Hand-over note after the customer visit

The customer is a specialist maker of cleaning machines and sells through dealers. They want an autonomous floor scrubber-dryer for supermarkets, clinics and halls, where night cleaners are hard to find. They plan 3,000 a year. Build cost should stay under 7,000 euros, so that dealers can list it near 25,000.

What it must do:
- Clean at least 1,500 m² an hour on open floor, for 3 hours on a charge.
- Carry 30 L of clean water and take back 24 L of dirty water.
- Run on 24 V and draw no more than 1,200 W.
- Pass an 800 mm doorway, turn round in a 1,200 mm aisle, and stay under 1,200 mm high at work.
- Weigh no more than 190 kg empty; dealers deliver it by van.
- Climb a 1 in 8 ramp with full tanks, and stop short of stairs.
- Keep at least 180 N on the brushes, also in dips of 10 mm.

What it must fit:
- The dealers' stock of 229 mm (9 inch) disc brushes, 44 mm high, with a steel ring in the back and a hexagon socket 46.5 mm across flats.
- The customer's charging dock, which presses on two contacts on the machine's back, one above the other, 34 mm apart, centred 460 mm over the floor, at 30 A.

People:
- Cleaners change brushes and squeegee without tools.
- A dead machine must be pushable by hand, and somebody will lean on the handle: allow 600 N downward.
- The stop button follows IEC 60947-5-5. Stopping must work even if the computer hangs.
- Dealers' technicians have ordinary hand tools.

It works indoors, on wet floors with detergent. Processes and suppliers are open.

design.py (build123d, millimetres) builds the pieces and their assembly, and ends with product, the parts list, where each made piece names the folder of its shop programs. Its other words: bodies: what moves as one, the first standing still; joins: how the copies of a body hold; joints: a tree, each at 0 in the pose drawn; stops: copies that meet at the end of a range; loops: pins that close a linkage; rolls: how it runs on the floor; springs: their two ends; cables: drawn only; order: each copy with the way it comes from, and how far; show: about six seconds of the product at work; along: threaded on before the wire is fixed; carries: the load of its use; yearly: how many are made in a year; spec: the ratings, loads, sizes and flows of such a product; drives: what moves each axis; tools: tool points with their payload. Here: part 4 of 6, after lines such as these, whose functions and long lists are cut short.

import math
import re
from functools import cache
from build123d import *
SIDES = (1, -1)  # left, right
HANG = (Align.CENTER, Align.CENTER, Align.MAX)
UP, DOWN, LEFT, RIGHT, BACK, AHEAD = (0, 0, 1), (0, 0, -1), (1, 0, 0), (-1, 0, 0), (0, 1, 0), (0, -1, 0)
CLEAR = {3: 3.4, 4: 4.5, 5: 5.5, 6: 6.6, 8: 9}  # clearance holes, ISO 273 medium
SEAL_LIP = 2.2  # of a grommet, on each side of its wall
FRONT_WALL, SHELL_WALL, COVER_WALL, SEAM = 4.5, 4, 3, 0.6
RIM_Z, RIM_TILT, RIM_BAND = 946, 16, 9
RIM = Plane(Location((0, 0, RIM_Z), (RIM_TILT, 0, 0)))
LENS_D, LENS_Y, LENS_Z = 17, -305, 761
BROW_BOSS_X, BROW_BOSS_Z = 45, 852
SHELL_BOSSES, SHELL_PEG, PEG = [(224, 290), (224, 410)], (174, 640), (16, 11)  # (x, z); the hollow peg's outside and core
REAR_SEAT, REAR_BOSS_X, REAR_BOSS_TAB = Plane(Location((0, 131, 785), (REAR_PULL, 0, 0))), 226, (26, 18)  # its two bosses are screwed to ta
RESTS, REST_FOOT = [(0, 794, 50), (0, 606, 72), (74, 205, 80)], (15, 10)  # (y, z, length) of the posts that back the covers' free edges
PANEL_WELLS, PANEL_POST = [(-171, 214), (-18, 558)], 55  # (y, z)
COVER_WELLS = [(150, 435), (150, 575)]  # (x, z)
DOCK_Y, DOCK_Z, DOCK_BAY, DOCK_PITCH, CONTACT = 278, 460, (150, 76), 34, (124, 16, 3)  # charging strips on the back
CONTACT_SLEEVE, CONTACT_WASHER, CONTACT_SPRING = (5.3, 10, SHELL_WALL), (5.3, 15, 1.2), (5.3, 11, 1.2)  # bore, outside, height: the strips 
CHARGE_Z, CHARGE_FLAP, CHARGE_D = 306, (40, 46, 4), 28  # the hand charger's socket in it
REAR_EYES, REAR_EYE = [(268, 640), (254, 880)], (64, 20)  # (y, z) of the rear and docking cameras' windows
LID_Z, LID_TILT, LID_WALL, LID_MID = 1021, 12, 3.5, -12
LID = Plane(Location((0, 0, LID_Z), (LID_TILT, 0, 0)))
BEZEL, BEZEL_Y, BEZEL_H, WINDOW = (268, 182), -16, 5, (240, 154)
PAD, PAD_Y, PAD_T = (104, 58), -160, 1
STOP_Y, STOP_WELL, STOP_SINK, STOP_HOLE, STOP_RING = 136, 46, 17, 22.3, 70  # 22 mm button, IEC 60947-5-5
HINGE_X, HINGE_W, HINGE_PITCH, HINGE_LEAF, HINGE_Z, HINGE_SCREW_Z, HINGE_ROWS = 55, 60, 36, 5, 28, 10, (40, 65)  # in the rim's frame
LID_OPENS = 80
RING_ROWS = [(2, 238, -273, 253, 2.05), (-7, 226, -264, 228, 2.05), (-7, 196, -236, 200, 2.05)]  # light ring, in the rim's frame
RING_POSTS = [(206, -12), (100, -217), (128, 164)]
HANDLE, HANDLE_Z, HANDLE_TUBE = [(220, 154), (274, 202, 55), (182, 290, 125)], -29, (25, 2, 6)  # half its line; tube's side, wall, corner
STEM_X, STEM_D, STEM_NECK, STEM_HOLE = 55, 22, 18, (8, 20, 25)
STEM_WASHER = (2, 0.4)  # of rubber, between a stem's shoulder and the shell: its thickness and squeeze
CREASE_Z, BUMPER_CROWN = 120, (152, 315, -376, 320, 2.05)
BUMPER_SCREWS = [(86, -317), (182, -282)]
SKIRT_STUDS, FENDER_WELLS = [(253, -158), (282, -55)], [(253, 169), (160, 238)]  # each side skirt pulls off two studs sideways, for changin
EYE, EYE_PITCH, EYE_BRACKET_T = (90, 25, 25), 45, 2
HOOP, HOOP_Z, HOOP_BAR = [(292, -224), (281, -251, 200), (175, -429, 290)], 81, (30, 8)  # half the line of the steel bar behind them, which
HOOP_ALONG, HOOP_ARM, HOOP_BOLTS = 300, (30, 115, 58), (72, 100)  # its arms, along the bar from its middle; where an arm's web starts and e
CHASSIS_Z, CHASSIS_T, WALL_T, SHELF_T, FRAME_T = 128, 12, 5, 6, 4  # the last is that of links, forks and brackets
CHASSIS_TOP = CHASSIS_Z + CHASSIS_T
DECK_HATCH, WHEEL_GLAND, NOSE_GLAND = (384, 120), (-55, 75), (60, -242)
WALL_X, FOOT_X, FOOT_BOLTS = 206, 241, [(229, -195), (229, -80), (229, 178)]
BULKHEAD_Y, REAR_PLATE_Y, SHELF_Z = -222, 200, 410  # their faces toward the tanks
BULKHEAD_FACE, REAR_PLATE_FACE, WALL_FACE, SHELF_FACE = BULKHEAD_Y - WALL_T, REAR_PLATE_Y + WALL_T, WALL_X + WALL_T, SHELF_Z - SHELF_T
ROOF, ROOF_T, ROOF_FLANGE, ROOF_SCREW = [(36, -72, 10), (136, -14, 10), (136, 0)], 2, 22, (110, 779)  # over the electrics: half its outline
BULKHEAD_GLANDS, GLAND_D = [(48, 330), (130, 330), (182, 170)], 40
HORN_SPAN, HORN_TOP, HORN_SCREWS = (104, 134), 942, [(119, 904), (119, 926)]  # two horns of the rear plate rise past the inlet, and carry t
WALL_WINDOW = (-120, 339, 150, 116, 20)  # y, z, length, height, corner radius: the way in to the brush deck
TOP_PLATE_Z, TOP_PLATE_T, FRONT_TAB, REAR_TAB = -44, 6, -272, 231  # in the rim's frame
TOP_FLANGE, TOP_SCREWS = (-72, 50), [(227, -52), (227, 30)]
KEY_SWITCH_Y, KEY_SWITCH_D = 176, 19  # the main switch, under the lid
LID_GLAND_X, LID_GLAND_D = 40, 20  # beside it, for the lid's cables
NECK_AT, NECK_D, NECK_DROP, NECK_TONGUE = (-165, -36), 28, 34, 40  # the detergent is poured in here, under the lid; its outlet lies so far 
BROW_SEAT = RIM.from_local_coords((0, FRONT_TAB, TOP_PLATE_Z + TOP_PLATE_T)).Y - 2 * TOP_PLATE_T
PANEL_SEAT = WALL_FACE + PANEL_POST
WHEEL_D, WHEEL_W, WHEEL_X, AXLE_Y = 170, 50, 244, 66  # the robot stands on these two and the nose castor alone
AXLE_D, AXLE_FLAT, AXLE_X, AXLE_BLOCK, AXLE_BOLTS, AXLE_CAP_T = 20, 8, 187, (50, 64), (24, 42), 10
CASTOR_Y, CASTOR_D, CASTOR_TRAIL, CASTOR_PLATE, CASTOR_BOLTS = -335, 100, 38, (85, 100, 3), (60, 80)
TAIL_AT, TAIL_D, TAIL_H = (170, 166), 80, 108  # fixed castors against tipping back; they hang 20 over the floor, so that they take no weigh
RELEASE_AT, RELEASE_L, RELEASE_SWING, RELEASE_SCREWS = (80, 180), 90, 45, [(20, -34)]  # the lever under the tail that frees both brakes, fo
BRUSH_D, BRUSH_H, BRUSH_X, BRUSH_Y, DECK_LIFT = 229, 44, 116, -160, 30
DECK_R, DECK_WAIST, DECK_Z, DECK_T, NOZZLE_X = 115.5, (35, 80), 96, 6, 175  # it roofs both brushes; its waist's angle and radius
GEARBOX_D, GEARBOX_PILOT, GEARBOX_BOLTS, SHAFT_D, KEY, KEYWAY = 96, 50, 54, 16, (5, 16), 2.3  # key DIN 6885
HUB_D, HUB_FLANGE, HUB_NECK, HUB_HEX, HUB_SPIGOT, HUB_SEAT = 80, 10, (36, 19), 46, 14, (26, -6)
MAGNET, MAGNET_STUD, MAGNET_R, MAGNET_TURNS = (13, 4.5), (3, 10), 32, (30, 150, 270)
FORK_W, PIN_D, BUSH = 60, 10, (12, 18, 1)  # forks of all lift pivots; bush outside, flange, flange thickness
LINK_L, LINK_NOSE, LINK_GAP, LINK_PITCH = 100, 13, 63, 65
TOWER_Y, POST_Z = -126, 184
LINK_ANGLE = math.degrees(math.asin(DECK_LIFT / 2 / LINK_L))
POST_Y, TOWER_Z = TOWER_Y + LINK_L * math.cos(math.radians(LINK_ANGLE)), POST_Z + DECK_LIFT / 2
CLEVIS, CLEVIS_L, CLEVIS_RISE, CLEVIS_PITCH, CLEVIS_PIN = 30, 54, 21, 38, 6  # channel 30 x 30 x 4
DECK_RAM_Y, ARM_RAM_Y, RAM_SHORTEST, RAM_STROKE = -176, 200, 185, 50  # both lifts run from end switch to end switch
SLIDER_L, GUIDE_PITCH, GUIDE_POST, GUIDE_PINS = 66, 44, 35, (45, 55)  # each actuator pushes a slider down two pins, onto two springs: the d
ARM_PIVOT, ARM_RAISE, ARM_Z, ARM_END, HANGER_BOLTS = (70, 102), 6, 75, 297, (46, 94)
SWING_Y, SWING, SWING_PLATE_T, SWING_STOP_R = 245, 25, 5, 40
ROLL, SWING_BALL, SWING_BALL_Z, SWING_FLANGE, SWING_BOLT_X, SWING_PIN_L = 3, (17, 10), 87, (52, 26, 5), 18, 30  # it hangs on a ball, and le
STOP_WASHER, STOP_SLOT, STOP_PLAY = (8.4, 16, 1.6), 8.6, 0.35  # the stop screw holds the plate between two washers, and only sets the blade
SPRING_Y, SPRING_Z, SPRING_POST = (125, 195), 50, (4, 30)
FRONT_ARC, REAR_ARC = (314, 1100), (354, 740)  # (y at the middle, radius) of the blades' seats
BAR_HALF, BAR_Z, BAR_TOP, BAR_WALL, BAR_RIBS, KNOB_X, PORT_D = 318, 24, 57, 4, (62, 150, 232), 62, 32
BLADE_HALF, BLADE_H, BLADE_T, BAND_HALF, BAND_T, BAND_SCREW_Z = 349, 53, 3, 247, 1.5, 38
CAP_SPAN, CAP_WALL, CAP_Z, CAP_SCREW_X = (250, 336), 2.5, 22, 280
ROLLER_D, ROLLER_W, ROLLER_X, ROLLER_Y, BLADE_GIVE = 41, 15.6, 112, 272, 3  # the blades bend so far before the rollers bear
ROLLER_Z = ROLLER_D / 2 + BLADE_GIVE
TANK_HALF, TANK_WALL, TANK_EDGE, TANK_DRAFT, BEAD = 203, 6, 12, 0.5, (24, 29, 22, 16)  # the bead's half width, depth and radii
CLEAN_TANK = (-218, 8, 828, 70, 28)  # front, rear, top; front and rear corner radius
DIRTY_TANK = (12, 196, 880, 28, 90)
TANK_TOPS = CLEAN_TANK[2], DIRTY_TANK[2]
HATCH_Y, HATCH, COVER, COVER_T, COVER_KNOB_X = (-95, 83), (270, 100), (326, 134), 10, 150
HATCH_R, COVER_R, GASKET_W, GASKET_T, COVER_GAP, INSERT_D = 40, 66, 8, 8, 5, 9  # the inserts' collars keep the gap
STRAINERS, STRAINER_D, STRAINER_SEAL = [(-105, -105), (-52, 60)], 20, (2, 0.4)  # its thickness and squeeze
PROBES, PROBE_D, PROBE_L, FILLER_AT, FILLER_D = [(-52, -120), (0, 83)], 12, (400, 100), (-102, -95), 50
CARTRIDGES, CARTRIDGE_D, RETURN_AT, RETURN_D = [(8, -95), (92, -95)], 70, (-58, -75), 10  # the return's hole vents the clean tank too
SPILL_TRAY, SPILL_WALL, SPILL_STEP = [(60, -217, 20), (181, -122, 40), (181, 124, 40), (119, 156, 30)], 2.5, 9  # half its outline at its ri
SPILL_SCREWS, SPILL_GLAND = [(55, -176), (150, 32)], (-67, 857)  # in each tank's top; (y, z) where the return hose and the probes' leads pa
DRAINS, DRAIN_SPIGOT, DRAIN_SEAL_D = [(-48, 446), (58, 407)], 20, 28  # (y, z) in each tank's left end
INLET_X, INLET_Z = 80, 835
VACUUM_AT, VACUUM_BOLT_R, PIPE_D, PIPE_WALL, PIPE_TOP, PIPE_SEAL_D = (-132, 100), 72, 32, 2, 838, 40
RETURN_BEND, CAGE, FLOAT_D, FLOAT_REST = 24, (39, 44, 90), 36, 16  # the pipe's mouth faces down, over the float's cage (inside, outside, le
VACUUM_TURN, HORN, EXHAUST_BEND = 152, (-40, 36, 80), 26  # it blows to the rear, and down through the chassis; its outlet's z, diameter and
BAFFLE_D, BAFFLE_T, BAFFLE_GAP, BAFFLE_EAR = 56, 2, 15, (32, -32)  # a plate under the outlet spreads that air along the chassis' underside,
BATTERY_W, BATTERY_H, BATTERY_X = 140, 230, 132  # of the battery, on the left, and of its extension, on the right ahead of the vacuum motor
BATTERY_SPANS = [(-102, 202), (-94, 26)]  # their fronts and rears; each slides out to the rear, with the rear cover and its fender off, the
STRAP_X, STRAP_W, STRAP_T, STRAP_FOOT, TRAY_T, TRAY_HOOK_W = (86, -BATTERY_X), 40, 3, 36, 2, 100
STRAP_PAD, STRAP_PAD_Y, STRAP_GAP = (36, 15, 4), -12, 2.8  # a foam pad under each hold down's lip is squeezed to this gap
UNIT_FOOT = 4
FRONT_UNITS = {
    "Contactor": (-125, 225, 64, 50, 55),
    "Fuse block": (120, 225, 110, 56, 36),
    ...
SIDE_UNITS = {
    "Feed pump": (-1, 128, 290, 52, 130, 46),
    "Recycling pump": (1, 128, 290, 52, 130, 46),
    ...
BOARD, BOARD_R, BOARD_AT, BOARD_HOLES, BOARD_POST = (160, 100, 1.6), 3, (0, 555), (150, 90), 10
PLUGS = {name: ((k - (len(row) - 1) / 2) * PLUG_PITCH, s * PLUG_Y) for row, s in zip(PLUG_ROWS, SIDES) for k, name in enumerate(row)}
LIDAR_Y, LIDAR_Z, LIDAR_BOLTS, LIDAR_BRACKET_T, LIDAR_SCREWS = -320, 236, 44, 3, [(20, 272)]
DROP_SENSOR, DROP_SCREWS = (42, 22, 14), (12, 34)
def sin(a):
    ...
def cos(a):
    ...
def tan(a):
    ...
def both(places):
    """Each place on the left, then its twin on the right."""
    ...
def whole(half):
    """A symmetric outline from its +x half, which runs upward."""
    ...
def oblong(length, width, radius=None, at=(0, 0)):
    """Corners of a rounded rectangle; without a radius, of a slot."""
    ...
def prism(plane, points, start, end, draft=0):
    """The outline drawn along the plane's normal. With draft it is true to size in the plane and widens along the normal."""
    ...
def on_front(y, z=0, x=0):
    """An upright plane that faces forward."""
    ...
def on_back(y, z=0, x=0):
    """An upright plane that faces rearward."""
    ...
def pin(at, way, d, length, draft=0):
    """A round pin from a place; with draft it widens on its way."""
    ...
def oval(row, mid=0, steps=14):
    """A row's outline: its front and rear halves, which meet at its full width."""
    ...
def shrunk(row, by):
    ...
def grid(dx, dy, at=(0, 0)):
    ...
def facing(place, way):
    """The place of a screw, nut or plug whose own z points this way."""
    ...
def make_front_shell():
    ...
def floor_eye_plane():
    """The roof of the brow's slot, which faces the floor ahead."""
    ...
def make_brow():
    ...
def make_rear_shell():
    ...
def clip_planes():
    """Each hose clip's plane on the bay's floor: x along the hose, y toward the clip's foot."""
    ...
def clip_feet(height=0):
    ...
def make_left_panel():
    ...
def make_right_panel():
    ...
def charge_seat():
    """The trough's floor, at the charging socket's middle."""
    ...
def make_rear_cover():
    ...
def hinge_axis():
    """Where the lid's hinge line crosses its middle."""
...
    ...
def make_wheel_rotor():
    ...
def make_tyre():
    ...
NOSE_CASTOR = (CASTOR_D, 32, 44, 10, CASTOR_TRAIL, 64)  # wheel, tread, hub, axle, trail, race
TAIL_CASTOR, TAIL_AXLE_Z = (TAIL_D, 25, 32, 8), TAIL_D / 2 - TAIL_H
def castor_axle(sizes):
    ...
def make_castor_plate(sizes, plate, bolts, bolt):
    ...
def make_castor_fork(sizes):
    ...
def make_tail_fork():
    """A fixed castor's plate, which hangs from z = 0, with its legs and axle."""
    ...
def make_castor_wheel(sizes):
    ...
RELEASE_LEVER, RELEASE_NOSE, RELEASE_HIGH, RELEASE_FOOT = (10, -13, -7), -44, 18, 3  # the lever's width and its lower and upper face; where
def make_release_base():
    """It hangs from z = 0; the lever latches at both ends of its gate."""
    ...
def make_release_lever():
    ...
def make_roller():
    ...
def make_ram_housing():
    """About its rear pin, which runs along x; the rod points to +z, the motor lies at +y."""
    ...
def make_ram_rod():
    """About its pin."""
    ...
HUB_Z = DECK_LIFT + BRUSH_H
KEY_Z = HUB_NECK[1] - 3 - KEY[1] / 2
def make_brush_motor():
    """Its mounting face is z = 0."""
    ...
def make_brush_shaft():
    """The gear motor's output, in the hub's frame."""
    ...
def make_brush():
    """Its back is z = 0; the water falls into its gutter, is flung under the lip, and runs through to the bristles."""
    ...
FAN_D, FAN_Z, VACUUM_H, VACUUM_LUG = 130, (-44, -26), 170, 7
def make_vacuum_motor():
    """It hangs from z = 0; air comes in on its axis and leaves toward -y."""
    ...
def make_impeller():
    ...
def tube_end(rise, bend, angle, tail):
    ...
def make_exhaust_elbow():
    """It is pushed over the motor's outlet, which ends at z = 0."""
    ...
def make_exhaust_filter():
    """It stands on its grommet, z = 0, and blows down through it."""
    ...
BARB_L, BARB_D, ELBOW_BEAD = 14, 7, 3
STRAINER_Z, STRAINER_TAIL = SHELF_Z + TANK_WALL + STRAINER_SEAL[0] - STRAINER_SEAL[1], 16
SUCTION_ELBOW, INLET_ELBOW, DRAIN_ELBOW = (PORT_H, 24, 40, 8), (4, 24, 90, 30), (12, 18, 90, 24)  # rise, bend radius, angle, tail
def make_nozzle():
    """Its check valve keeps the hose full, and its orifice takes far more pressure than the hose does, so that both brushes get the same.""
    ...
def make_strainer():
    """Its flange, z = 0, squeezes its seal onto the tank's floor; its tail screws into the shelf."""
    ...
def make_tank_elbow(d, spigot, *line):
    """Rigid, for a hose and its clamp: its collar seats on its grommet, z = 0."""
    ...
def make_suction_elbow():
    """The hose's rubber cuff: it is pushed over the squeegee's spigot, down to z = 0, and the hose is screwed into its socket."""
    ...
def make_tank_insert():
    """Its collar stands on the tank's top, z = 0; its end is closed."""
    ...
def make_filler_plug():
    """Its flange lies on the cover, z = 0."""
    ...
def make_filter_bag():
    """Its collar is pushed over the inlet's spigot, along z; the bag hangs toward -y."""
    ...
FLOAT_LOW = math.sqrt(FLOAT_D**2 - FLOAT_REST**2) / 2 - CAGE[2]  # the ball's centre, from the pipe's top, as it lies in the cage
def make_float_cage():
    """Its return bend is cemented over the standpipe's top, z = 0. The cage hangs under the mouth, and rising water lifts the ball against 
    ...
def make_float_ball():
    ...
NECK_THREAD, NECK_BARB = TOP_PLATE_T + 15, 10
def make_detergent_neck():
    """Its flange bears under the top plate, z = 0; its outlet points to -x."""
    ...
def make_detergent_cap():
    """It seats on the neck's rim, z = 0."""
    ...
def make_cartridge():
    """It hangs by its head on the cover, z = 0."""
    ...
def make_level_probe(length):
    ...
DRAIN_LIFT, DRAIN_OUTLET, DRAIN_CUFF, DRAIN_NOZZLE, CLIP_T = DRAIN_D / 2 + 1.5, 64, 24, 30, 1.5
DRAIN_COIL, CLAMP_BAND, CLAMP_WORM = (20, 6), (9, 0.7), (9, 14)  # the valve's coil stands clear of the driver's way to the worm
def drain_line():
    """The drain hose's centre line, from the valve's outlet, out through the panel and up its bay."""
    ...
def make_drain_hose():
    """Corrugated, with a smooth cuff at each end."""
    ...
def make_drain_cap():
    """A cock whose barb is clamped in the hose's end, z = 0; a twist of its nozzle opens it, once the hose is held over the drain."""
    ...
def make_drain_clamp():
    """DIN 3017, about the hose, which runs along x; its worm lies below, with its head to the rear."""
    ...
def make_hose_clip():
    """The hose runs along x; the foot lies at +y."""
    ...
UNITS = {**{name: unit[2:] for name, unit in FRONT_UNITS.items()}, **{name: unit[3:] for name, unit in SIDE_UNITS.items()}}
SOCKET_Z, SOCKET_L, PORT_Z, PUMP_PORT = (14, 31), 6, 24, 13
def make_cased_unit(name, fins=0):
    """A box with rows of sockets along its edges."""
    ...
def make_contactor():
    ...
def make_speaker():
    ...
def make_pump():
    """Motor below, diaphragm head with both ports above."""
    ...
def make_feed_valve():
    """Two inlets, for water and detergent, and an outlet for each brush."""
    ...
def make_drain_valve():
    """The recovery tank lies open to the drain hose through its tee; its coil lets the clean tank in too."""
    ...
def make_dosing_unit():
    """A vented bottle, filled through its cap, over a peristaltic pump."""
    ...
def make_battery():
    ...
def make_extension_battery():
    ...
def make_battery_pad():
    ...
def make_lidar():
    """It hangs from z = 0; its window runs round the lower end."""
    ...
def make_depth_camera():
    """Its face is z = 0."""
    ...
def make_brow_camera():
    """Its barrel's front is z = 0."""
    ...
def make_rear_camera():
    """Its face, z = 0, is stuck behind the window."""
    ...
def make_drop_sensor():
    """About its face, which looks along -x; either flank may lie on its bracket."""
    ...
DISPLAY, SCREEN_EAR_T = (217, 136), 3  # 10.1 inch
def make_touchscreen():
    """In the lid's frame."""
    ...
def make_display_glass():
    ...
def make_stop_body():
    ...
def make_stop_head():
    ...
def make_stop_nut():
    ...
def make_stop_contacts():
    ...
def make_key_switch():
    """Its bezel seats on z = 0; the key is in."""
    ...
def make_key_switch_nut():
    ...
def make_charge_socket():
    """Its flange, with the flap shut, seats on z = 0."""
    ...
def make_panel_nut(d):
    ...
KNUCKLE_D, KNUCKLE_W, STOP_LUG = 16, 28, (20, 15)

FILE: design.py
def make_hinge_base():
    """About the hinge's axis, in the rim's frame; its leaf hangs behind the top plate's tab."""
    low = HINGE_SCREW_Z - HINGE_Z
    with BuildPart() as part:
        add(prism(Plane.XZ, oblong(HINGE_W, 8 - low, 3, (0, low / 2 - 4)), -HINGE_LEAF / 2, HINGE_LEAF / 2))
        add(pin((-HINGE_W / 2, 0, 0), LEFT, KNUCKLE_D, HINGE_W))
        add(pin((-KNUCKLE_W / 2 - 0.1, 0, 0), LEFT, KNUCKLE_D + 0.6, KNUCKLE_W + 0.2), mode=Mode.SUBTRACT)
        Box(STOP_LUG[0] + 1, KNUCKLE_D, STOP_LUG[1] + 2, align=HANG, mode=Mode.SUBTRACT)
        add(pin((-HINGE_W / 2, 0, 0), LEFT, 6, HINGE_W))
        with Locations([facing((k * HINGE_PITCH / 2, 0, low), BACK) for k in SIDES]):
            Hole(CLEAR[5] / 2, 3)
    return part.part


def make_hinge_leaf():
    """About the hinge's axis, in the lid's frame; its lug meets the top plate's tab when the lid is open."""
    width, length = STOP_LUG
    lug = Rot(LID_OPENS + RIM_TILT - LID_TILT, 0, 0) * prism(Plane.YZ, [(-HINGE_LEAF / 2, 0), (-HINGE_LEAF / 2, -length), (HINGE_LEAF / 2, -length, 2), (KNUCKLE_D / 2 - 1, 0)], -width / 2, width / 2)
    edge = [(HINGE_W / 2, -HINGE_ROWS[-1] - 7, 3), (HINGE_W / 2, -KNUCKLE_D / 2 - 2), (KNUCKLE_W / 2, -KNUCKLE_D / 2 - 2), (KNUCKLE_W / 2, 0)]
    with BuildPart() as part:
        add([prism(Plane.XY, whole(edge), -HINGE_LEAF / 2, HINGE_LEAF / 2), pin((-KNUCKLE_W / 2, 0, 0), LEFT, KNUCKLE_D, KNUCKLE_W), lug])
        add(pin((-HINGE_W / 2, 0, 0), LEFT, 6.05, HINGE_W), mode=Mode.SUBTRACT)
        with Locations([(k * HINGE_PITCH / 2, -row) for k in SIDES for row in HINGE_ROWS]):
            Hole(CLEAR[4] / 2, 3)
    return part.part


def make_led_strip():
    """In the rim's frame, stuck under the light ring."""
    z, *row = RING_ROWS[1]
    with BuildPart() as part:
        add(Solid.extrude(Face(oval(shrunk((z - COVER_WALL, *row), 1)), [oval(shrunk((z - COVER_WALL, *row), 6))]), (0, 0, -2)))
    return part.part


# ---------------------------------------------------------------- Places

RAISED = Pos(0, *ARM_PIVOT) * Rot(ARM_RAISE, 0, 0) * Pos(0, -ARM_PIVOT[0], -ARM_PIVOT[1])
FLIP = Rot(0, 180, 0)
DECK_TOP, PLATE_TOP, ARM_TOP = DECK_Z + DECK_T, BAR_TOP + SWING_PLATE_T, ARM_Z + FRAME_T
COVER_Z = [z + COVER_GAP for z in SPILL_FLOORS]
LOWER_PIVOTS, UPPER_PIVOTS = ([(POST_Y, POST_Z + rise), (TOWER_Y, TOWER_Z + rise)] for rise in (0, LINK_PITCH))
PIVOTS = [*LOWER_PIVOTS, *UPPER_PIVOTS, ARM_PIVOT]
GUIDE_SEATS = [Pos(0, DECK_RAM_Y, DECK_TOP), RAISED * Pos(0, ARM_RAM_Y, ARM_TOP)]
SLIDERS = [seat * Pos(0, 0, length) for seat, length in zip(GUIDE_SEATS, PRESS_L)]
SLIDER_TRAVEL = [length - BUSH_L for length in GUIDE_PINS]
RAM_TOPS = [Vector(0, y, SHELF_FACE - CLEVIS_RISE) for y in (DECK_RAM_Y, ARM_RAM_Y)]
RAM_FEET = [(at * Pos(0, 0, CLEVIS_RISE)).position for at in SLIDERS]
ARM_TOUCH = round(((RAISED.inverse() * Pos(RAM_FEET[1])).position - RAM_TOPS[1]).length - (RAM_FEET[1] - RAM_TOPS[1]).length, 2)  # the stroke at which the blades meet the floor
SWING_CENTRE, STOP_SCREW = RAISED * Pos(0, SWING_Y, SWING_BALL_Z), RAISED * Pos(0, SWING_Y + SWING_STOP_R)
STOP_WASHER_Z = BAR_TOP - STOP_PLAY - STOP_WASHER[2], PLATE_TOP + STOP_PLAY
WHEELS = [Plane((s * WHEEL_X, AXLE_Y, WHEEL_D / 2), UP, (s, 0, 0)).location for s in SIDES]
HUBS = [Location((s * BRUSH_X, BRUSH_Y, HUB_Z), (0, 0, 90 - 90 * s)) for s in SIDES]
CASTOR, RELEASE, BOARD_PLACE = Pos(0, CASTOR_Y, CHASSIS_Z), Pos(*RELEASE_AT, CHASSIS_Z), on_front(BULKHEAD_FACE - BOARD_POST, *BOARD_AT[::-1]).location
BATTERY_PLACES = [Pos(s * BATTERY_X, rear, CHASSIS_TOP + TRAY_T) for s, (_, rear) in zip(SIDES, BATTERY_SPANS)]
STRAPS = [Pos(x, rear, CHASSIS_TOP + TRAY_T) for x, (_, rear) in zip(STRAP_X, BATTERY_SPANS)]
EYES = [eye_plane(1), eye_plane(-1), floor_eye_plane()]
TAILS = [Pos(x, y, CHASSIS_Z) for x, y in both([TAIL_AT])]
STOP, HANDLEBAR = LID.location * Pos(0, STOP_Y, -STOP_SINK), RIM.location * Pos(0, 0, HANDLE_Z)
KEY_SWITCH = RIM.location * Pos(0, KEY_SWITCH_Y, TOP_PLATE_Z)
SUCTION = RAISED * Location((0, bar_middle(0), BAR_TOP), (0, 0, -90))
INLET, EXHAUST = Plane((INLET_X, DIRTY_TANK[1], INLET_Z), DOWN, BACK).location, VACUUM * Plane((0, -HORN[2], HORN[0]), DOWN, AHEAD).location
DRAIN_FACES = TANK_HALF - ((SHELF_Z + CLEAN_TANK[2]) / 2 - DRAINS[0][1]) * tan(TANK_DRAFT), TANK_HALF
FLOAT = Pos(VACUUM_AT[0] + 2 * RETURN_BEND, VACUUM_AT[1], PIPE_TOP + FLOAT_LOW)
PROBE_PLACES = [Pos(*at, z + COVER_T) for at, z in zip(PROBES, COVER_Z)]
LUG_Y = DOCK_Y - SHELL_WALL - CONTACT_WASHER[2]
UNIT_PLACES = {
    **{name: on_front(BULKHEAD_FACE, z, x).location for name, (x, z, *_) in FRONT_UNITS.items()},
    **{name: Plane((s * WALL_FACE, y, z), (0, s, 0), (s, 0, 0)).location for name, (s, y, z, *_) in SIDE_UNITS.items()},
}


def level(places, z, way=UP):
    """Places in plan, at one height."""
    return [facing((x, y, z), way) for x, y in places]


def upright(places, y, way):
    """Places in (x, z), on an upright face."""
    return [facing((x, y, z), way) for x, z in places]


def within(frame, places):
    return [frame * at for at in places]


def ram_place(k, at):
    return Plane(at, (RIGHT, LEFT)[k], RAM_FEET[k] - RAM_TOPS[k]).location


def clevis_seats(out):
    return level(clevis_screws(DECK_RAM_Y) + clevis_screws(ARM_RAM_Y), SHELF_FACE - out, DOWN)


def on_guides(k, z, way=UP):
    """So high on both guides of the deck (0) or the squeegee's arm (1)."""
    return within(GUIDE_SEATS[k], level(guides(0), z, way))


def on_contacts(y, lugs=0):
    """On the charging strips' screws, inside the cover; the first two carry the lugs."""
    return contact_screws(y - lugs, AHEAD)[:2] + contact_screws(y, AHEAD)[2:]


def contact_screws(y, way):
    return upright(grid(CONTACT[0] - CONTACT[1], DOCK_PITCH, (0, DOCK_Z)), y, way)


PLACES = {  # of each piece that comes more than once
    "Axle block": [Pos(s * AXLE_X, AXLE_Y, WHEEL_D / 2) for s in SIDES],
    "Axle cap": [Pos(s * AXLE_X, AXLE_Y, WHEEL_D / 2 - AXLE_FLAT - AXLE_CAP_T) for s in SIDES],
    "Axle bolt": level(axle_bolts(), WHEEL_D / 2 - AXLE_FLAT - AXLE_CAP_T, DOWN),
    "Wheel stator": WHEELS,
    "Wheel rotor": WHEELS,
    "Tyre": WHEELS,
    "Wheel bearing inner ring": [at * Pos(0, 0, z) for at in WHEELS for z in BEARING_SEATS],
    "Wheel bearing outer ring": [at * Pos(0, 0, z) for at in WHEELS for z in BEARING_SEATS],
    "Castor bolt": level(grid(*CASTOR_BOLTS, (0, CASTOR_Y)), CHASSIS_Z - CASTOR_PLATE[2], DOWN),
    "Tail fork": TAILS,
    "Tail wheel": [at * facing((0, 0, TAIL_AXLE_Z), LEFT) for at in TAILS],
    "Tail bolt": level(tail_bolts(), CHASSIS_Z - CASTOR_PLATE[2], DOWN),
    "Frame cheek": [Location((0, POST_Y, CHASSIS_TOP), (0, 0, turn)) for turn in (0, 180)],
    "Cheek bolt": level(cheek_screws(POST_Y), CHASSIS_TOP + FRAME_T),
    "Hanger bolt": level([(0, y) for y in HANGER_BOLTS], CHASSIS_Z - FRAME_T, DOWN),
    "Foot bolt": level(both(FOOT_BOLTS), CHASSIS_TOP + WALL_T),
    "Chassis grommet": level([WHEEL_GLAND, EXHAUST_AT], CHASSIS_TOP),
    "Nose grommet": level(both([NOSE_GLAND]), CHASSIS_TOP),
    "Release screw": level(release_screws(), CHASSIS_Z - RELEASE_FOOT, DOWN),
    "Bumper arm": [seat.location for seat in hoop_arms()],
    "Bar bolt": [seat.location * Pos(0, y, FRAME_T) for seat in hoop_arms() for y in HOOP_BOLTS],
    "Bulkhead grommet": upright(both(BULKHEAD_GLANDS), BULKHEAD_FACE, AHEAD),
    "Window edging": [Plane((s * WALL_FACE, *WALL_WINDOW[:2]), BACK, (s, 0, 0)).location for s in SIDES],
    "Lid grommet": within(RIM.location, level(both([(LID_GLAND_X, KEY_SWITCH_Y)]), TOP_PLATE_Z)),
    "Hold down": STRAPS,
    "Battery pad": [at * Pos(0, STRAP_PAD_Y, BATTERY_H + STRAP_GAP) for at in STRAPS],
    "Battery screw": [at for k in (0, 1) for at in level(tray_screws(k), CHASSIS_TOP + TRAY_T) + level(strap_screws(k), CHASSIS_TOP + TRAY_T + STRAP_T)],
    "Deck cheek": [Location((0, TOWER_Y, DECK_TOP), (0, 0, turn)) for turn in (0, 180)],
    "Deck screw": level(cheek_screws(TOWER_Y), DECK_TOP + FRAME_T),
    "Guide post": on_guides(0, 0) + on_guides(1, 0),
    "Guide nut": on_guides(0, -DECK_T, DOWN) + on_guides(1, -FRAME_T, DOWN),
    "Deck guide pin": on_guides(0, GUIDE_POST),
    "Arm guide pin": on_guides(1, GUIDE_POST),
    "Deck spring": on_guides(0, 0),
    "Arm spring": on_guides(1, 0),
    "Slider": SLIDERS,
    "Slider bush": [at for k, length in enumerate(PRESS_L) for at in on_guides(k, length + FRAME_T)],
    "Clevis washer": clevis_seats(FRAME_T),
    "Clevis screw": clevis_seats(FRAME_T + CLEVIS_WASHER[2]),
    "Clevis": [Pos(0, top.Y, SHELF_FACE) * FLIP for top in RAM_TOPS],
    "Actuator housing": [ram_place(k, at) for k, at in enumerate(RAM_TOPS)],
    "Actuator rod": [ram_place(k, at) for k, at in enumerate(RAM_FEET)],
    "Actuator pin": [facing(at + Vector(PIN_GRIP[CLEVIS_PIN] / 2, 0, 0), LEFT) for at in RAM_FEET + RAM_TOPS],
    "Actuator clip": [Plane(at - Vector(PIN_GRIP[CLEVIS_PIN] / 2 + 0.02, 0, 0), way, RIGHT).location for at, way in zip(RAM_FEET + RAM_TOPS, (AHEAD, BACK, BACK, BACK))],
    "Link": [Location((0, *pivots[0]), (180 - LINK_ANGLE, 0, 0)) * Pos(0, 0, -LINK_DROP) for pivots in (LOWER_PIVOTS, UPPER_PIVOTS)],
    "Pivot bush": [facing((s * LINK_GAP / 2, y, z), (-s, 0, 0)) for y, z in PIVOTS for s in SIDES],
    "Pivot pin": [facing((PIN_GRIP[PIN_D] / 2, y, z), LEFT) for y, z in PIVOTS],
    "Pivot clip": [Plane((-PIN_GRIP[PIN_D] / 2 - 0.02, y, z), DOWN if z < CHASSIS_Z else UP, RIGHT).location for y, z in PIVOTS],
    "Brush motor": [Pos(s * BRUSH_X, BRUSH_Y, DECK_TOP) for s in SIDES],
    "Brush motor screw": level([p for s in SIDES for p in grid(GEARBOX_BOLTS, GEARBOX_BOLTS, (s * BRUSH_X, BRUSH_Y))], DECK_Z, DOWN),
    "Brush shaft": HUBS,
    "Brush hub": HUBS,
    "Brush": HUBS,
    "Key": [at * Plane((SHAFT_D / 2 - 3, 0, KEY_Z), UP, LEFT).location for at in HUBS],
    "Hub magnet": [at * Pos(MAGNET_R * cos(a), MAGNET_R * sin(a)) for at in HUBS for a in MAGNET_TURNS],
    "Magnet nut": [at * Pos(MAGNET_R * cos(a), MAGNET_R * sin(a), HUB_FLANGE) for at in HUBS for a in MAGNET_TURNS],
    "Hub washer": [at * Pos(0, 0, HUB_SEAT[1] - 2) for at in HUBS],
    "Hub screw": [at * facing((0, 0, HUB_SEAT[1] - 2), DOWN) for at in HUBS],
    "Nozzle": [Pos(s * NOZZLE_X, BRUSH_Y, DECK_TOP) for s in SIDES],
    "Swing screw": within(RAISED, level(both([(SWING_BOLT_X, SWING_Y)]), ARM_TOP + SWING_FLANGE[2])),
    "Stop washer": [STOP_SCREW * Pos(0, 0, z) for z in STOP_WASHER_Z],
    "Spring post": within(RAISED, [facing((0, y, z), DOWN) for y, z in zip(SPRING_Y, (ARM_Z, BAR_TOP))]),
    "Roller": within(RAISED, [facing((s * (ROLLER_X + 0.2), ROLLER_Y, ROLLER_Z), (s, 0, 0)) for s in SIDES]),
    "Roller axle": within(RAISED, [facing((s * ROLLER_X, ROLLER_Y, ROLLER_Z), (s, 0, 0)) for s in SIDES]),
    "Roller nut": within(RAISED, [facing((s * (ROLLER_X - SWING_PLATE_T), ROLLER_Y, ROLLER_Z), (-s, 0, 0)) for s in SIDES]),
    "Squeegee knob": within(RAISED, level(both([(KNOB_X, bar_middle(KNOB_X))]), PLATE_TOP)),
    "Band screw": [RAISED * plane.location for arc, way in ((FRONT_ARC, -1), (REAR_ARC, 1)) for plane in band_screws(arc, way, BLADE_T + BAND_T)],
    "Cap screw": within(RAISED, level(both([(CAP_SCREW_X, bar_middle(CAP_SCREW_X))]), BAR_TOP + CAP_WALL)),
    "Vacuum screw": level(vacuum_screws(), SHELF_FACE - VACUUM_LUG, DOWN),
    "Baffle post": level(baffle_posts(), CHASSIS_Z, DOWN),
    "Baffle screw": level(baffle_posts(), CHASSIS_Z - BAFFLE_GAP - BAFFLE_T, DOWN),
    "Strainer": [Pos(*at, STRAINER_Z) for at in STRAINERS],
    "Strainer seal": [Pos(*at, SHELF_Z + TANK_WALL) for at in STRAINERS],
    "Drain seal": [facing((x, *at), LEFT) for x, at in zip(DRAIN_FACES, DRAINS)],
    "Drain elbow": [Plane((x + SEAL_LIP, *at), DOWN, LEFT).location for x, at in zip(DRAIN_FACES, DRAINS)],
    "Standpipe seal": [*level([VACUUM_AT], SHELF_Z + TANK_WALL), INLET],
    "Tank insert": [Pos(x, y, z) for k, z in enumerate(TANK_TOPS) for x, y in tank_inserts(k)],
    "Tank gasket": [Pos(0, y, z + rise) for rise in (-1, 1 - SPILL_WALL - GASKET_T) for y, z in zip(HATCH_Y, SPILL_FLOORS)],  # under the covers and under the tray, squeezed from 8 to 5
    "Tray screw": [at for place, z in zip(SPILL_SCREWS, SPILL_FLOORS) for at in level(both([place]), z - SPILL_WALL)],
    "Tray grommet": [plane.offset(-SPILL_WALL).location * FLIP for plane in spill_glands()],
    "Cover knob": [Pos(s * COVER_KNOB_X, y, z + COVER_T) for y, z in zip(HATCH_Y, COVER_Z) for s in SIDES],
    "Filter cartridge": [Pos(*at, COVER_Z[0] + COVER_T) for at in CARTRIDGES],
    "Unit screw": [at * Pos(x, y, UNIT_FOOT) for name, at in UNIT_PLACES.items() for x, y in unit_screws(0, 0, *UNITS[name][:2])],
    "Board post": upright(grid(*BOARD_HOLES, BOARD_AT), BULKHEAD_FACE, AHEAD),
    "Board screw": upright(grid(*BOARD_HOLES, BOARD_AT), BULKHEAD_FACE - BOARD_POST - BOARD[2], AHEAD),
    "Lidar screw": level(grid(LIDAR_BOLTS, LIDAR_BOLTS, (0, LIDAR_Y)), LIDAR_Z + LIDAR_BRACKET_T),
    "Lidar bracket screw": upright(both(LIDAR_SCREWS), BULKHEAD_FACE - LIDAR_BRACKET_T, AHEAD),
    "Camera bracket": [eye_bracket_plane(s).location for s in SIDES],
    "Camera bracket screw": [eye_bracket_plane(s).location * Pos(*p) for s in SIDES for p in EYE_BRACKET_SCREWS],
    "Depth camera": [eye.offset(-COVER_WALL - 0.5).location for eye in EYES],
    "Camera screw": [eye.offset(-COVER_WALL - 0.5 - EYE[2] - EYE_BRACKET_T).location * facing((k * EYE_PITCH / 2, 0, 0), DOWN) for eye in EYES for k in SIDES],
    "Roof screw": upright(both([ROOF_SCREW]), BULKHEAD_FACE - ROOF_T, AHEAD),
    "Drop sensor": [drop_place(s, 0, DROP_SENSOR[2] / 2) for s in SIDES],
    "Drop sensor screw": [drop_place(s, along, DROP_SENSOR[2]) * facing((0, 0, 0), (0, 0, s)) for s in SIDES for along in DROP_SCREWS],
    "Rear camera": [on_back(y - SHELL_WALL, z).location for y, z in REAR_EYES],
    "Charging strip": [on_back(DOCK_Y, DOCK_Z + k * DOCK_PITCH / 2).location for k in SIDES],
    "Charging screw": contact_screws(DOCK_Y + CONTACT[2], BACK),
    "Charging sleeve": on_contacts(DOCK_Y),
    "Charging washer": on_contacts(DOCK_Y - SHELL_WALL),
    "Charging lug": [Plane(at.position, way, AHEAD).location for at, way in zip(on_contacts(LUG_Y), (UP, DOWN))],
    "Charging spring washer": on_contacts(LUG_Y, RING_LUG[1]),
    "Charging lock nut": on_contacts(LUG_Y - CONTACT_SPRING[2], RING_LUG[1]),
    "Bumper screw": level(both(BUMPER_SCREWS), BUMPER_CROWN[0]),
    "Skirt screw": level(both(FENDER_WELLS), CHASSIS_TOP + COVER_WALL),
    "Skirt stud": level(both(SKIRT_STUDS), CHASSIS_TOP),
    "Shell screw": upright(both(SHELL_BOSSES), BULKHEAD_Y, BACK) + within(REAR_SEAT.location, upright(both([(REAR_BOSS_X, 0)]), -WALL_T, AHEAD)),
    "Brow screw": upright(both([(BROW_BOSS_X, BROW_BOSS_Z)]), BROW_SEAT + TOP_PLATE_T, BACK),
    "Cover screw": upright(both(COVER_WELLS), REAR_PLATE_FACE + SHELL_WALL, BACK),
    "Panel post": [facing((s * WALL_FACE, y, z), (s, 0, 0)) for s in SIDES for y, z in PANEL_WELLS],
    **{f"{name} rest post": [facing((s * WALL_FACE, y, z), (s, 0, 0)) for s in SIDES] for name, (y, z, _) in zip(("Upper", "Middle", "Lower"), RESTS)},
    "Rest foot": [facing((s * (WALL_FACE + length), y, z), (s, 0, 0)) for y, z, length in RESTS for s in SIDES],
    "Panel screw": [facing((s * (PANEL_SEAT + COVER_WALL), y, z), (s, 0, 0)) for s in SIDES for y, z in PANEL_WELLS],
    "Hose clip": [plane.location for plane in clip_planes()],
    "Clip screw": clip_feet(CLIP_T),
    "Clip nut": [at * FLIP for at in clip_feet(-COVER_WALL)],
    "Top plate screw": within(RIM.location, level(both(TOP_SCREWS), TOP_PLATE_Z)),
    "Horn screw": upright(both(HORN_SCREWS), REAR_PLATE_FACE + TOP_PLATE_T, BACK),
    "Ring screw": within(RIM.location, level(both(RING_POSTS), TOP_PLATE_Z + COVER_WALL)),
    "Handle stem": within(RIM.location, upright(both([(STEM_X, HANDLE_Z)]), REAR_TAB, BACK)),
    "Stem washer": within(RIM.location, upright(both([(STEM_X, HANDLE_Z)]), REAR_TAB + SHELL_WALL - STEM_WASHER[1] / 2, BACK)),
    "Handle bolt": within(RIM.location, upright(both([(STEM_X, HANDLE_Z)]), REAR_TAB - TOP_PLATE_T, AHEAD)),
    "Handle plug": [HANDLEBAR * Plane(handle_line() @ u, UP, (handle_line() % u) * (2 * u - 1)).location for u in (0, 1)],
    "Hinge base": [RIM.location * Pos(s * HINGE_X, REAR_TAB + HINGE_LEAF / 2, HINGE_Z) for s in SIDES],

    "Hinge leaf": [LID.location * Pos(hinge_axis() + Vector(s * HINGE_X, 0, 0)) for s in SIDES],
    "Hinge screw": within(RIM.location, upright(hinge_screws(), REAR_TAB + HINGE_LEAF, BACK)),
    "Lid screw": [LID.location * facing(at - Vector(0, 0, t), DOWN) for seats, t in ((hinge_seats(), HINGE_LEAF), (screen_seats(), SCREEN_EAR_T)) for at in seats],
}

SCREWS = {  # standard, thread, length; those in metal go in with medium threadlocker, but have a nylon patch instead where they pass through a moulding, which threadlocker would crack
    "Axle bolt": ("ISO4762", 8, 70),  # 8 N m
    **dict.fromkeys(("Castor bolt", "Tail bolt", "Cheek bolt", "Hanger bolt", "Bar bolt"), ("ISO4762", 8, 12)),
    "Foot bolt": ("ISO4762", 8, 16),
    "Stop screw": ("ISO4762", 8, 35),
    "Handle bolt": ("ISO4762", 8, 20),
    "Hub screw": ("ISO7380", 8, 12),
    "Brush motor screw": ("ISO4762", 6, 16),
    "Battery screw": ("ISO4762", 6, 12),
    "Horn screw": ("ISO7380", 6, 12),
    "Deck screw": ("ISO4762", 6, 10),
    **dict.fromkeys(("Clevis screw", "Swing screw", "Release screw"), ("ISO4762", 5, 10)),
    **dict.fromkeys(("Vacuum screw", "Top plate screw"), ("ISO4762", 5, 12)),
    **dict.fromkeys(("Bumper screw", "Charging screw"), ("ISO7380", 5, 20)),
    **dict.fromkeys(("Skirt screw", "Cover screw", "Panel screw", "Clip screw", "Hinge screw"), ("ISO7380", 5, 10)),
    **dict.fromkeys(("Band screw", "Cap screw"), ("ISO7380", 4, 12)),
    **dict.fromkeys(("Unit screw", "Lidar screw", "Lidar bracket screw", "Camera bracket screw", "Ring screw", "Roof screw", "Baffle screw"), ("ISO7380", 4, 8)),
    "Drop sensor screw": ("ISO7380", 4, 20),
    **dict.fromkeys(("Board screw", "Camera screw"), ("ISO7380", 3, 6)),
    **dict.fromkeys(("Shell screw", "Brow screw", "Lid screw"), ("TAPPING", 4.2, 16)),
}


def placed(name, piece=None):
    """All copies of a piece; a screw is known by its name."""
    return [at * (piece or make_screw(*SCREWS[name])) for at in PLACES[name]]


if __name__ == "__main__":
    assembly = Compound(children=[
        Pos(0, 0, CHASSIS_Z) * make_chassis(),  # Chassis-1
        make_left_wall(),  # Left wall-1
        make_right_wall(),  # Right wall-1
        on_front(BULKHEAD_Y).location * make_bulkhead(),  # Bulkhead-1
        Pos(0, 0, SHELF_FACE) * make_shelf(),  # Shelf-1
        on_front(REAR_PLATE_FACE).location * make_rear_plate(),  # Rear plate-1
        RIM.location * make_top_plate(),  # Top plate-1
        *placed("Foot bolt"),  # Foot bolt
        *placed("Top plate screw"),  # Top plate screw
        *placed("Horn screw"),  # Horn screw
        *placed("Chassis grommet", make_grommet(CHASSIS_T)),  # Chassis grommet
        *placed("Nose grommet", make_grommet(CHASSIS_T, LID_GLAND_D)),  # Nose grommet
        facing((-WALL_FACE, *NECK_OUTLET), RIGHT) * make_grommet(WALL_T, LID_GLAND_D),  # Wall grommet-1
        *placed("Bulkhead grommet", make_grommet(WALL_T)),  # Bulkhead grommet
        *placed("Lid grommet", make_grommet(TOP_PLATE_T, LID_GLAND_D)),  # Lid grommet
        *placed("Window edging", make_window_edging()),  # Window edging
        *placed("Axle block", make_axle_block()),  # Axle block
        *placed("Axle cap", make_axle_cap()),  # Axle cap
        *placed("Axle bolt"),  # Axle bolt
        *placed("Wheel stator", make_wheel_stator()),  # Wheel stator
        *placed("Wheel rotor", make_wheel_rotor()),  # Wheel rotor
        *placed("Tyre", make_tyre()),  # Tyre
        *placed("Wheel bearing inner ring", make_ring(WHEEL_BEARING[0], 30.9, WHEEL_BEARING[2])),  # Wheel bearing inner ring
        *placed("Wheel bearing outer ring", make_ring(31, *WHEEL_BEARING[1:])),  # Wheel bearing outer ring
        CASTOR * make_castor_plate(NOSE_CASTOR, CASTOR_PLATE, CASTOR_BOLTS, 8),  # Castor plate-1
        CASTOR * make_castor_fork(NOSE_CASTOR),  # Castor fork-1
        CASTOR * facing(castor_axle(NOSE_CASTOR), LEFT) * make_castor_wheel(NOSE_CASTOR),  # Castor wheel-1
        *placed("Castor bolt"),  # Castor bolt
        *placed("Tail fork", make_tail_fork()),  # Tail fork
        *placed("Tail wheel", make_castor_wheel(TAIL_CASTOR)),  # Tail wheel
        *placed("Tail bolt"),  # Tail bolt
        RELEASE * make_release_base(),  # Release base-1
        RELEASE * make_release_lever(),  # Release lever-1
        *placed("Release screw"),  # Release screw
        Pos(0, 0, HOOP_Z) * make_bumper_bar(),  # Bumper bar-1
        *placed("Bumper arm", make_bumper_arm()),  # Bumper arm
        *placed("Bar bolt"),  # Bar bolt
        *placed("Frame cheek", make_frame_cheek()),  # Frame cheek
        *placed("Cheek bolt"),  # Cheek bolt
        *placed("Link", make_link()),  # Link
        *placed("Pivot bush", make_bush()),  # Pivot bush
        *placed("Pivot pin", make_clevis_pin(PIN_D)),  # Pivot pin
        *placed("Pivot clip", make_clip(PIN_D)),  # Pivot clip
        Pos(0, BRUSH_Y, DECK_Z) * make_deck_plate(),  # Deck plate-1
        Pos(0, BRUSH_Y, DECK_Z) * make_deck_skirt(),  # Deck skirt-1
        *placed("Deck cheek", make_deck_cheek()),  # Deck cheek
        *placed("Deck screw"),  # Deck screw
        *placed("Guide post", make_standoff(8, 13, GUIDE_POST, *GUIDE_THREADS)),  # Guide post
        *placed("Guide nut", make_nut(8)),  # Guide nut
        *placed("Deck guide pin", make_shoulder_screw(PIN_D, GUIDE_PINS[0], 8, 13)),  # Deck guide pin
        *placed("Arm guide pin", make_shoulder_screw(PIN_D, GUIDE_PINS[1], 8, 13)),  # Arm guide pin
        *placed("Deck spring", make_deck_spring()),  # Deck spring
        *placed("Arm spring", make_arm_spring()),  # Arm spring
        *placed("Slider", make_slider()),  # Slider
        *placed("Slider bush", make_bush()),  # Slider bush
        *placed("Clevis", make_clevis()),  # Clevis
        *placed("Clevis washer", make_ring(*CLEVIS_WASHER)),  # Clevis washer
        *placed("Clevis screw"),  # Clevis screw
        *placed("Actuator housing", make_ram_housing()),  # Actuator housing
        *placed("Actuator rod", make_ram_rod()),  # Actuator rod
        *placed("Actuator pin", make_clevis_pin(CLEVIS_PIN)),  # Actuator pin
        *placed("Actuator clip", make_clip(CLEVIS_PIN)),  # Actuator clip
        *placed("Brush motor", make_brush_motor()),  # Brush motor
        *placed("Brush shaft", make_brush_shaft()),  # Brush shaft
        *placed("Brush motor screw"),  # Brush motor screw
        *placed("Key", make_key()),  # Key
        *placed("Brush hub", make_brush_hub()),  # Brush hub
        *placed("Hub magnet", make_magnet()),  # Hub magnet
        *placed("Magnet nut", make_nut(3, True)),  # Magnet nut
        *placed("Hub washer", make_ring(8.4, 24, 2)),  # Hub washer
        *placed("Hub screw"),  # Hub screw
        *placed("Brush", make_brush()),  # Brush
        *placed("Nozzle", make_nozzle()),  # Nozzle
        Pos(0, ARM_PIVOT[0], CHASSIS_Z) * FLIP * make_hanger(),  # Hanger-1
        *placed("Hanger bolt"),  # Hanger bolt
        RAISED * Pos(0, 0, ARM_Z) * make_squeegee_arm(),  # Squeegee arm-1
        SWING_CENTRE * make_swing_bearing(),  # Swing bearing-1
        SWING_CENTRE * make_swing_ball(),  # Swing ball-1
        *placed("Swing screw"),  # Swing screw
        RAISED * Pos(0, SWING_Y, PLATE_TOP) * make_ring(PIN_D + 0.2, 14, SWING_PIN_L - SWING_BALL[1]),  # Swing spacer-1
        RAISED * Pos(0, SWING_Y, PLATE_TOP) * make_shoulder_screw(PIN_D, SWING_PIN_L, 8, 13),  # Swing pin-1
        RAISED * facing((0, SWING_Y, BAR_TOP), DOWN) * make_nut(8),  # Swing nut-1
        STOP_SCREW * facing((0, 0, STOP_WASHER_Z[0]), DOWN) * make_screw(*SCREWS["Stop screw"]),  # Stop screw-1
        *placed("Stop washer", make_ring(*STOP_WASHER)),  # Stop washer
        STOP_SCREW * Pos(0, 0, STOP_WASHER_Z[1] + STOP_WASHER[2]) * make_nut(8, True),  # Stop screw nut-1
        STOP_SCREW * Pos(0, 0, ARM_TOP) * make_nut(8),  # Pitch nut-1
        RAISED * Pos(0, 0, BAR_TOP) * make_swing_plate(),  # Swing plate-1
        *placed("Spring post", make_spring_post()),  # Spring post
        RAISED * facing((0, SPRING_Y[0] + SPRING_POST[0] / 2, SPRING_Z), BACK) * make_centring_spring(),  # Centring spring-1
        *placed("Roller", make_roller()),  # Roller
        *placed("Roller axle", make_shoulder_screw(8, 16, 6, 11)),  # Roller axle
        *placed("Roller nut", make_nut(6)),  # Roller nut
        RAISED * make_squeegee_bar(),  # Squeegee bar-1
        RAISED * make_front_blade(),  # Front blade-1
        RAISED * make_rear_blade(),  # Rear blade-1
        RAISED * make_front_band(),  # Front band-1
        RAISED * make_rear_band(),  # Rear band-1
        *placed("Band screw"),  # Band screw
        RAISED * make_left_cap(),  # Left cap-1
        RAISED * make_right_cap(),  # Right cap-1
        *placed("Cap screw"),  # Cap screw
        *placed("Squeegee knob", make_star_knob(40, 8, 20)),  # Squeegee knob
        SUCTION * make_suction_elbow(),  # Suction elbow-1
        Pos(0, 0, CHASSIS_TOP) * make_battery_tray(),  # Battery tray-1
        Pos(0, 0, CHASSIS_TOP) * make_extension_tray(),  # Extension tray-1
        BATTERY_PLACES[0] * make_battery(),  # Battery-1
        BATTERY_PLACES[1] * make_extension_battery(),  # Extension battery-1
        *placed("Hold down", make_hold_down()),  # Hold down
        *placed("Battery pad", make_battery_pad()),  # Battery pad
        *placed("Battery screw"),  # Battery screw
        VACUUM * make_vacuum_motor(),  # Vacuum motor-1
        VACUUM * make_impeller(),  # Impeller-1
        EXHAUST * make_exhaust_elbow(),  # Exhaust elbow-1
        Pos(*EXHAUST_AT, CHASSIS_TOP + SEAL_LIP) * make_exhaust_filter(),  # Exhaust filter-1
        *placed("Vacuum screw"),  # Vacuum screw
        Pos(*EXHAUST_AT, CHASSIS_Z - BAFFLE_GAP - BAFFLE_T) * make_exhaust_baffle(),  # Exhaust baffle-1
        *placed("Baffle post", make_standoff(4, 7, BAFFLE_GAP)),  # Baffle post
        *placed("Baffle screw"),  # Baffle screw
        make_clean_tank(),  # Clean tank-1
        make_recovery_tank(),  # Recovery tank-1
        *placed("Tank insert", make_tank_insert()),  # Tank insert
        *placed("Tank gasket", make_tank_gasket()),  # Tank gasket
        make_spill_tray(),  # Spill tray-1
        *placed("Tray screw", make_pan_shoulder_screw(6, SPILL_WALL)),  # Tray screw
        *placed("Tray grommet", make_grommet(SPILL_WALL, LID_GLAND_D)),  # Tray grommet
        Pos(0, HATCH_Y[0], COVER_Z[0]) * make_clean_cover(),  # Clean cover-1
        Pos(0, HATCH_Y[1], COVER_Z[1]) * make_recovery_cover(),  # Recovery cover-1
        *placed("Cover knob", make_star_knob(32, 6, 25)),  # Cover knob
        PROBE_PLACES[0] * make_level_probe(PROBE_L[0]),  # Level probe-1
        PROBE_PLACES[1] * make_level_probe(PROBE_L[1]),  # Full probe-1
        Pos(*FILLER_AT, COVER_Z[0] + COVER_T) * make_filler_plug(),  # Filler plug-1
        *placed("Filter cartridge", make_cartridge()),  # Filter cartridge
        *placed("Strainer", make_strainer()),  # Strainer
        *placed("Strainer seal", make_ring(STRAINER_D, 42, STRAINER_SEAL[0])),  # Strainer seal
        *placed("Drain seal", make_grommet(TANK_WALL, DRAIN_SEAL_D, 0.5)),  # Drain seal
        *placed("Drain elbow", make_tank_elbow(DRAIN_SPIGOT, 15, *DRAIN_ELBOW)),  # Drain elbow
        Pos(*VACUUM_AT, PIPE_Z) * make_standpipe(),  # Standpipe-1
        *placed("Standpipe seal", make_grommet(TANK_WALL, PIPE_SEAL_D, 0.5)),  # Standpipe seal
        Pos(*VACUUM_AT, PIPE_TOP) * make_float_cage(),  # Float cage-1
        FLOAT * make_float_ball(),  # Float ball-1
        INLET * Pos(0, 0, SEAL_LIP) * make_tank_elbow(PIPE_D, 28, *INLET_ELBOW),  # Inlet elbow-1
        on_front(DIRTY_TANK[1] - TANK_WALL - SEAL_LIP - ELBOW_BEAD, INLET_Z, INLET_X).location * make_filter_bag(),  # Filter bag-1
        NECK * make_detergent_neck(),  # Detergent neck-1
        NECK * Pos(0, 0, TOP_PLATE_T) * FLIP * make_panel_nut(NECK_D),  # Detergent nut-1
        NECK * Pos(0, 0, NECK_THREAD) * make_detergent_cap(),  # Detergent cap-1
        UNIT_PLACES["Contactor"] * make_contactor(),  # Contactor-1
        UNIT_PLACES["Fuse block"] * make_cased_unit("Fuse block"),  # Fuse block-1
        UNIT_PLACES["Safety relay"] * make_cased_unit("Safety relay"),  # Safety relay-1
        UNIT_PLACES["Speaker"] * make_speaker(),  # Speaker-1
        UNIT_PLACES["Wheel driver"] * make_cased_unit("Wheel driver", 12),  # Wheel driver-1
        UNIT_PLACES["Cleaning driver"] * make_cased_unit("Cleaning driver", 12),  # Cleaning driver-1
        UNIT_PLACES["Converter"] * make_cased_unit("Converter", 6),  # Converter-1
        UNIT_PLACES["Router"] * make_cased_unit("Router"),  # Router-1
        UNIT_PLACES["Computer"] * make_cased_unit("Computer", 16),  # Computer-1
        UNIT_PLACES["Feed pump"] * make_pump(),  # Feed pump-1
        UNIT_PLACES["Recycling pump"] * make_pump(),  # Recycling pump-1
        UNIT_PLACES["Feed valve"] * make_feed_valve(),  # Feed valve-1
        UNIT_PLACES["Dosing unit"] * make_dosing_unit(),  # Dosing unit-1
        UNIT_PLACES["Drain valve"] * make_drain_valve(),  # Drain valve-1
        UNIT_PLACES["Pressure switch"] * make_cased_unit("Pressure switch"),  # Pressure switch-1
        *placed("Unit screw"),  # Unit screw
        KEY_SWITCH * make_key_switch(),  # Key switch-1
        KEY_SWITCH * Pos(0, 0, -TOP_PLATE_T) * make_key_switch_nut(),  # Key switch nut-1
        BOARD_PLACE * make_control_board(),  # Control board-1
        *placed("Board post", make_standoff(3, 5.5, BOARD_POST)),  # Board post
        *placed("Board screw"),  # Board screw
        make_lidar_bracket(),  # Lidar bracket-1
        Pos(0, LIDAR_Y, LIDAR_Z) * make_lidar(),  # Lidar-1
        *placed("Lidar screw"),  # Lidar screw
        *placed("Lidar bracket screw"),  # Lidar bracket screw
        *placed("Camera bracket", make_camera_bracket()),  # Camera bracket
        *placed("Camera bracket screw"),  # Camera bracket screw
        make_drip_roof(),  # Drip roof-1
        *placed("Roof screw"),  # Roof screw
        *placed("Depth camera", make_depth_camera()),  # Depth camera
        *placed("Camera screw"),  # Camera screw
        *placed("Drop sensor", make_drop_sensor()),  # Drop sensor
        *placed("Drop sensor screw"),  # Drop sensor screw
        make_bumper(),  # Bumper-1
        *placed("Bumper screw"),  # Bumper screw
        make_left_skirt(),  # Left skirt-1
        make_right_skirt(),  # Right skirt-1
        make_left_fender(),  # Left fender-1
        make_right_fender(),  # Right fender-1
        *placed("Skirt screw"),  # Skirt screw
        *placed("Skirt stud", make_pan_shoulder_screw(5, COVER_WALL)),  # Skirt stud
        make_front_strip(),  # Front strip-1
        make_left_strip(),  # Left strip-1
        make_right_strip(),  # Right strip-1
        make_front_shell(),  # Front shell-1
        *placed("Shell screw"),  # Shell screw
        make_brow(),  # Brow-1
        *placed("Brow screw"),  # Brow screw
        on_front(LENS_Y, LENS_Z).location * make_brow_camera(),  # Brow camera-1
        make_rear_shell(),  # Rear shell-1
        make_rear_cover(),  # Rear cover-1
        *placed("Cover screw"),  # Cover screw
        *placed("Rear camera", make_rear_camera()),  # Rear camera
        *placed("Charging strip", make_charging_strip()),  # Charging strip
        *placed("Charging screw"),  # Charging screw
        *placed("Charging sleeve", make_ring(*CONTACT_SLEEVE)),  # Charging sleeve
        *placed("Charging washer", make_ring(*CONTACT_WASHER)),  # Charging washer
        *placed("Charging lug", make_ring_lug()),  # Charging lug
        *placed("Charging spring washer", make_ring(*CONTACT_SPRING)),  # Charging spring washer
        *placed("Charging lock nut", make_nut(5, True)),  # Charging lock nut
        charge_seat().location * make_charge_socket(),  # Charge socket-1
        charge_seat().offset(-SHELL_WALL).location * make_panel_nut(CHARGE_D),  # Charge socket nut-1
        make_left_panel(),  # Left panel-1
        make_right_panel(),  # Right panel-1
        *placed("Panel post", make_standoff(5, 8, PANEL_POST)),  # Panel post
        *placed("Panel screw"),  # Panel screw
        *placed("Upper rest post", make_standoff(4, 7, RESTS[0][2])),  # Upper rest post
        *placed("Middle rest post", make_standoff(4, 7, RESTS[1][2])),  # Middle rest post
        *placed("Lower rest post", make_standoff(4, 7, RESTS[2][2])),  # Lower rest post
        *placed("Rest foot", make_rest_foot()),  # Rest foot
        make_drain_hose(),  # Drain hose-1
        Pos(drain_line() @ 0 + Vector(CLAMP_BAND[0] / 2 + 2, 0, 0)) * make_drain_clamp(),  # Drain clamp-1
        facing(drain_line() @ 1, drain_line() % 1) * make_drain_cap(),  # Drain cap-1
        *placed("Hose clip", make_hose_clip()),  # Hose clip
        *placed("Clip screw"),  # Clip screw
        *placed("Clip nut", make_nut(5)),  # Clip nut
        HANDLEBAR * make_handlebar(),  # Handlebar-1
        *placed("Handle stem", make_handle_stem()),  # Handle stem
        *placed("Stem washer", make_ring(STEM_NECK, STEM_D, STEM_WASHER[0])),  # Stem washer
        *placed("Handle plug", make_tube_plug()),  # Handle plug
        *placed("Handle bolt"),  # Handle bolt
        RIM.location * make_light_ring(),  # Light ring-1
        RIM.location * make_led_strip(),  # LED strip-1
        *placed("Ring screw"),  # Ring screw
        LID.location * make_lid(),  # Lid-1
        LID.location * make_grip_pocket(),  # Grip pocket-1
        LID.location * Pos(0, PAD_Y, -PAD_T) * make_pad(),  # Pad-1
        LID.location * make_touchscreen(),  # Touchscreen-1
        LID.location * Pos(0, BEZEL_Y + 2, BEZEL_H - LID_WALL) * make_display_glass(),  # Display glass-1
        STOP * make_stop_body(),  # Stop body-1
        STOP * make_stop_head(),  # Stop head-1
        STOP * Pos(0, 0, -LID_WALL) * make_stop_nut(),  # Stop nut-1
        STOP * make_stop_contacts(),  # Stop contacts-1
        LID.location * Pos(0, STOP_Y) * make_ring(STOP_WELL, STOP_RING, 1),  # Stop ring-1
        *placed("Hinge base", make_hinge_base()),  # Hinge base
        *placed("Hinge leaf", make_hinge_leaf()),  # Hinge leaf
        *placed("Hinge screw"),  # Hinge screw
        *placed("Lid screw"),  # Lid screw
    ])


# ---------------------------------------------------------------- Cables and hoses

BEND = 3.6  # diameters
POWER, PLUS, SIGNAL, DATA, WATER = "black rubber", "red rubber", "grey rubber", "blue rubber", "white rubber"


def outlet(frame, at, way, body="frame"):
    """Where a cable or hose leaves a piece: its body, place and direction."""
    end = frame * facing(at, way)
    return body, end.position, end.z_axis.direction


def socket(unit, row, along=0, tier=0):
    return outlet(UNIT_PLACES[unit], (along, row * (UNITS[unit][1] / 2 + SOCKET_L), SOCKET_Z[tier]), (0, row, 0))


def port(unit, row, side):
    return outlet(UNIT_PLACES[unit], (side * PUMP_PORT, row * (UNITS[unit][1] / 2 + BARB_L), PORT_Z), (0, row, 0))


def tail(unit, along=0):
    """The lead of a pump's motor."""
    return outlet(UNIT_PLACES[unit], (along, -UNITS[unit][1] / 2, PORT_Z), AHEAD)

def plug(name):
    return outlet(BOARD_PLACE, (*PLUGS[name], BOARD[2]), UP)


def copy_end(name, k, at, way, body="frame"):
    return outlet(PLACES[name][k - 1], at, way, body)


def elbow_end(frame, line, body="frame"):
    return outlet(frame * tube_end(*line).location, (0, 0, 0), UP, body)


def corners_of(d, start, moves, end):
    """Each move names the axes that change and where to; an axis without a number comes in line with the far end."""
    first, last = (at + way * (BEND + 0.4) * d for _, at, way in (start, end))
    spots = [start[1], first]
    for move in moves.replace("|", "").split():
        here = dict(zip("xyz", spots[-1]))
        here.update({axis: float(to or getattr(last, axis.upper())) for axis, to in re.findall(r"([xyz])([-.\d]*)", move)})
        spots.append(Vector(*here.values()))
    return [*spots, end[1]]


def run(d, finish, start, moves, end):
    """A cable with rounded corners. The corner before | hangs free between the two bodies."""
    spots, body = corners_of(d, start, moves, end), start[0]
    free = len(moves.split("|")[0].split()) + 1 if "|" in moves else None
    through = [start]
    for k, here in list(enumerate(spots))[1:-1]:
        a, b = (here - spots[k - 1]).normalized(), (spots[k + 1] - here).normalized()
        half, r = a.get_angle(b) / 2, BEND * d
        if k == free:
            body = end[0]
        elif half > 0.5:
            crown = here + (b - a).normalized() * (r / cos(half) - r)
            through += [(body, here - a * r * tan(half), a), (body, crown, (a + b).normalized()), (body, here + b * r * tan(half), b)]
    return laid(d, finish, *through, (end[0], end[1], -end[2]))


def laid(d, finish, *through):
    return {"d": d, "finish": finish, "through": [[body, [round(c, 2) for c in at], [round(c, 3) for c in Vector(way).normalized()]] for body, at, way in through]}


def joined(d, finish, start, end, *between):
    """A stiff hose that sweeps from one end to the other."""
    return laid(d, finish, start, *between, (end[0], end[1], -end[2]))
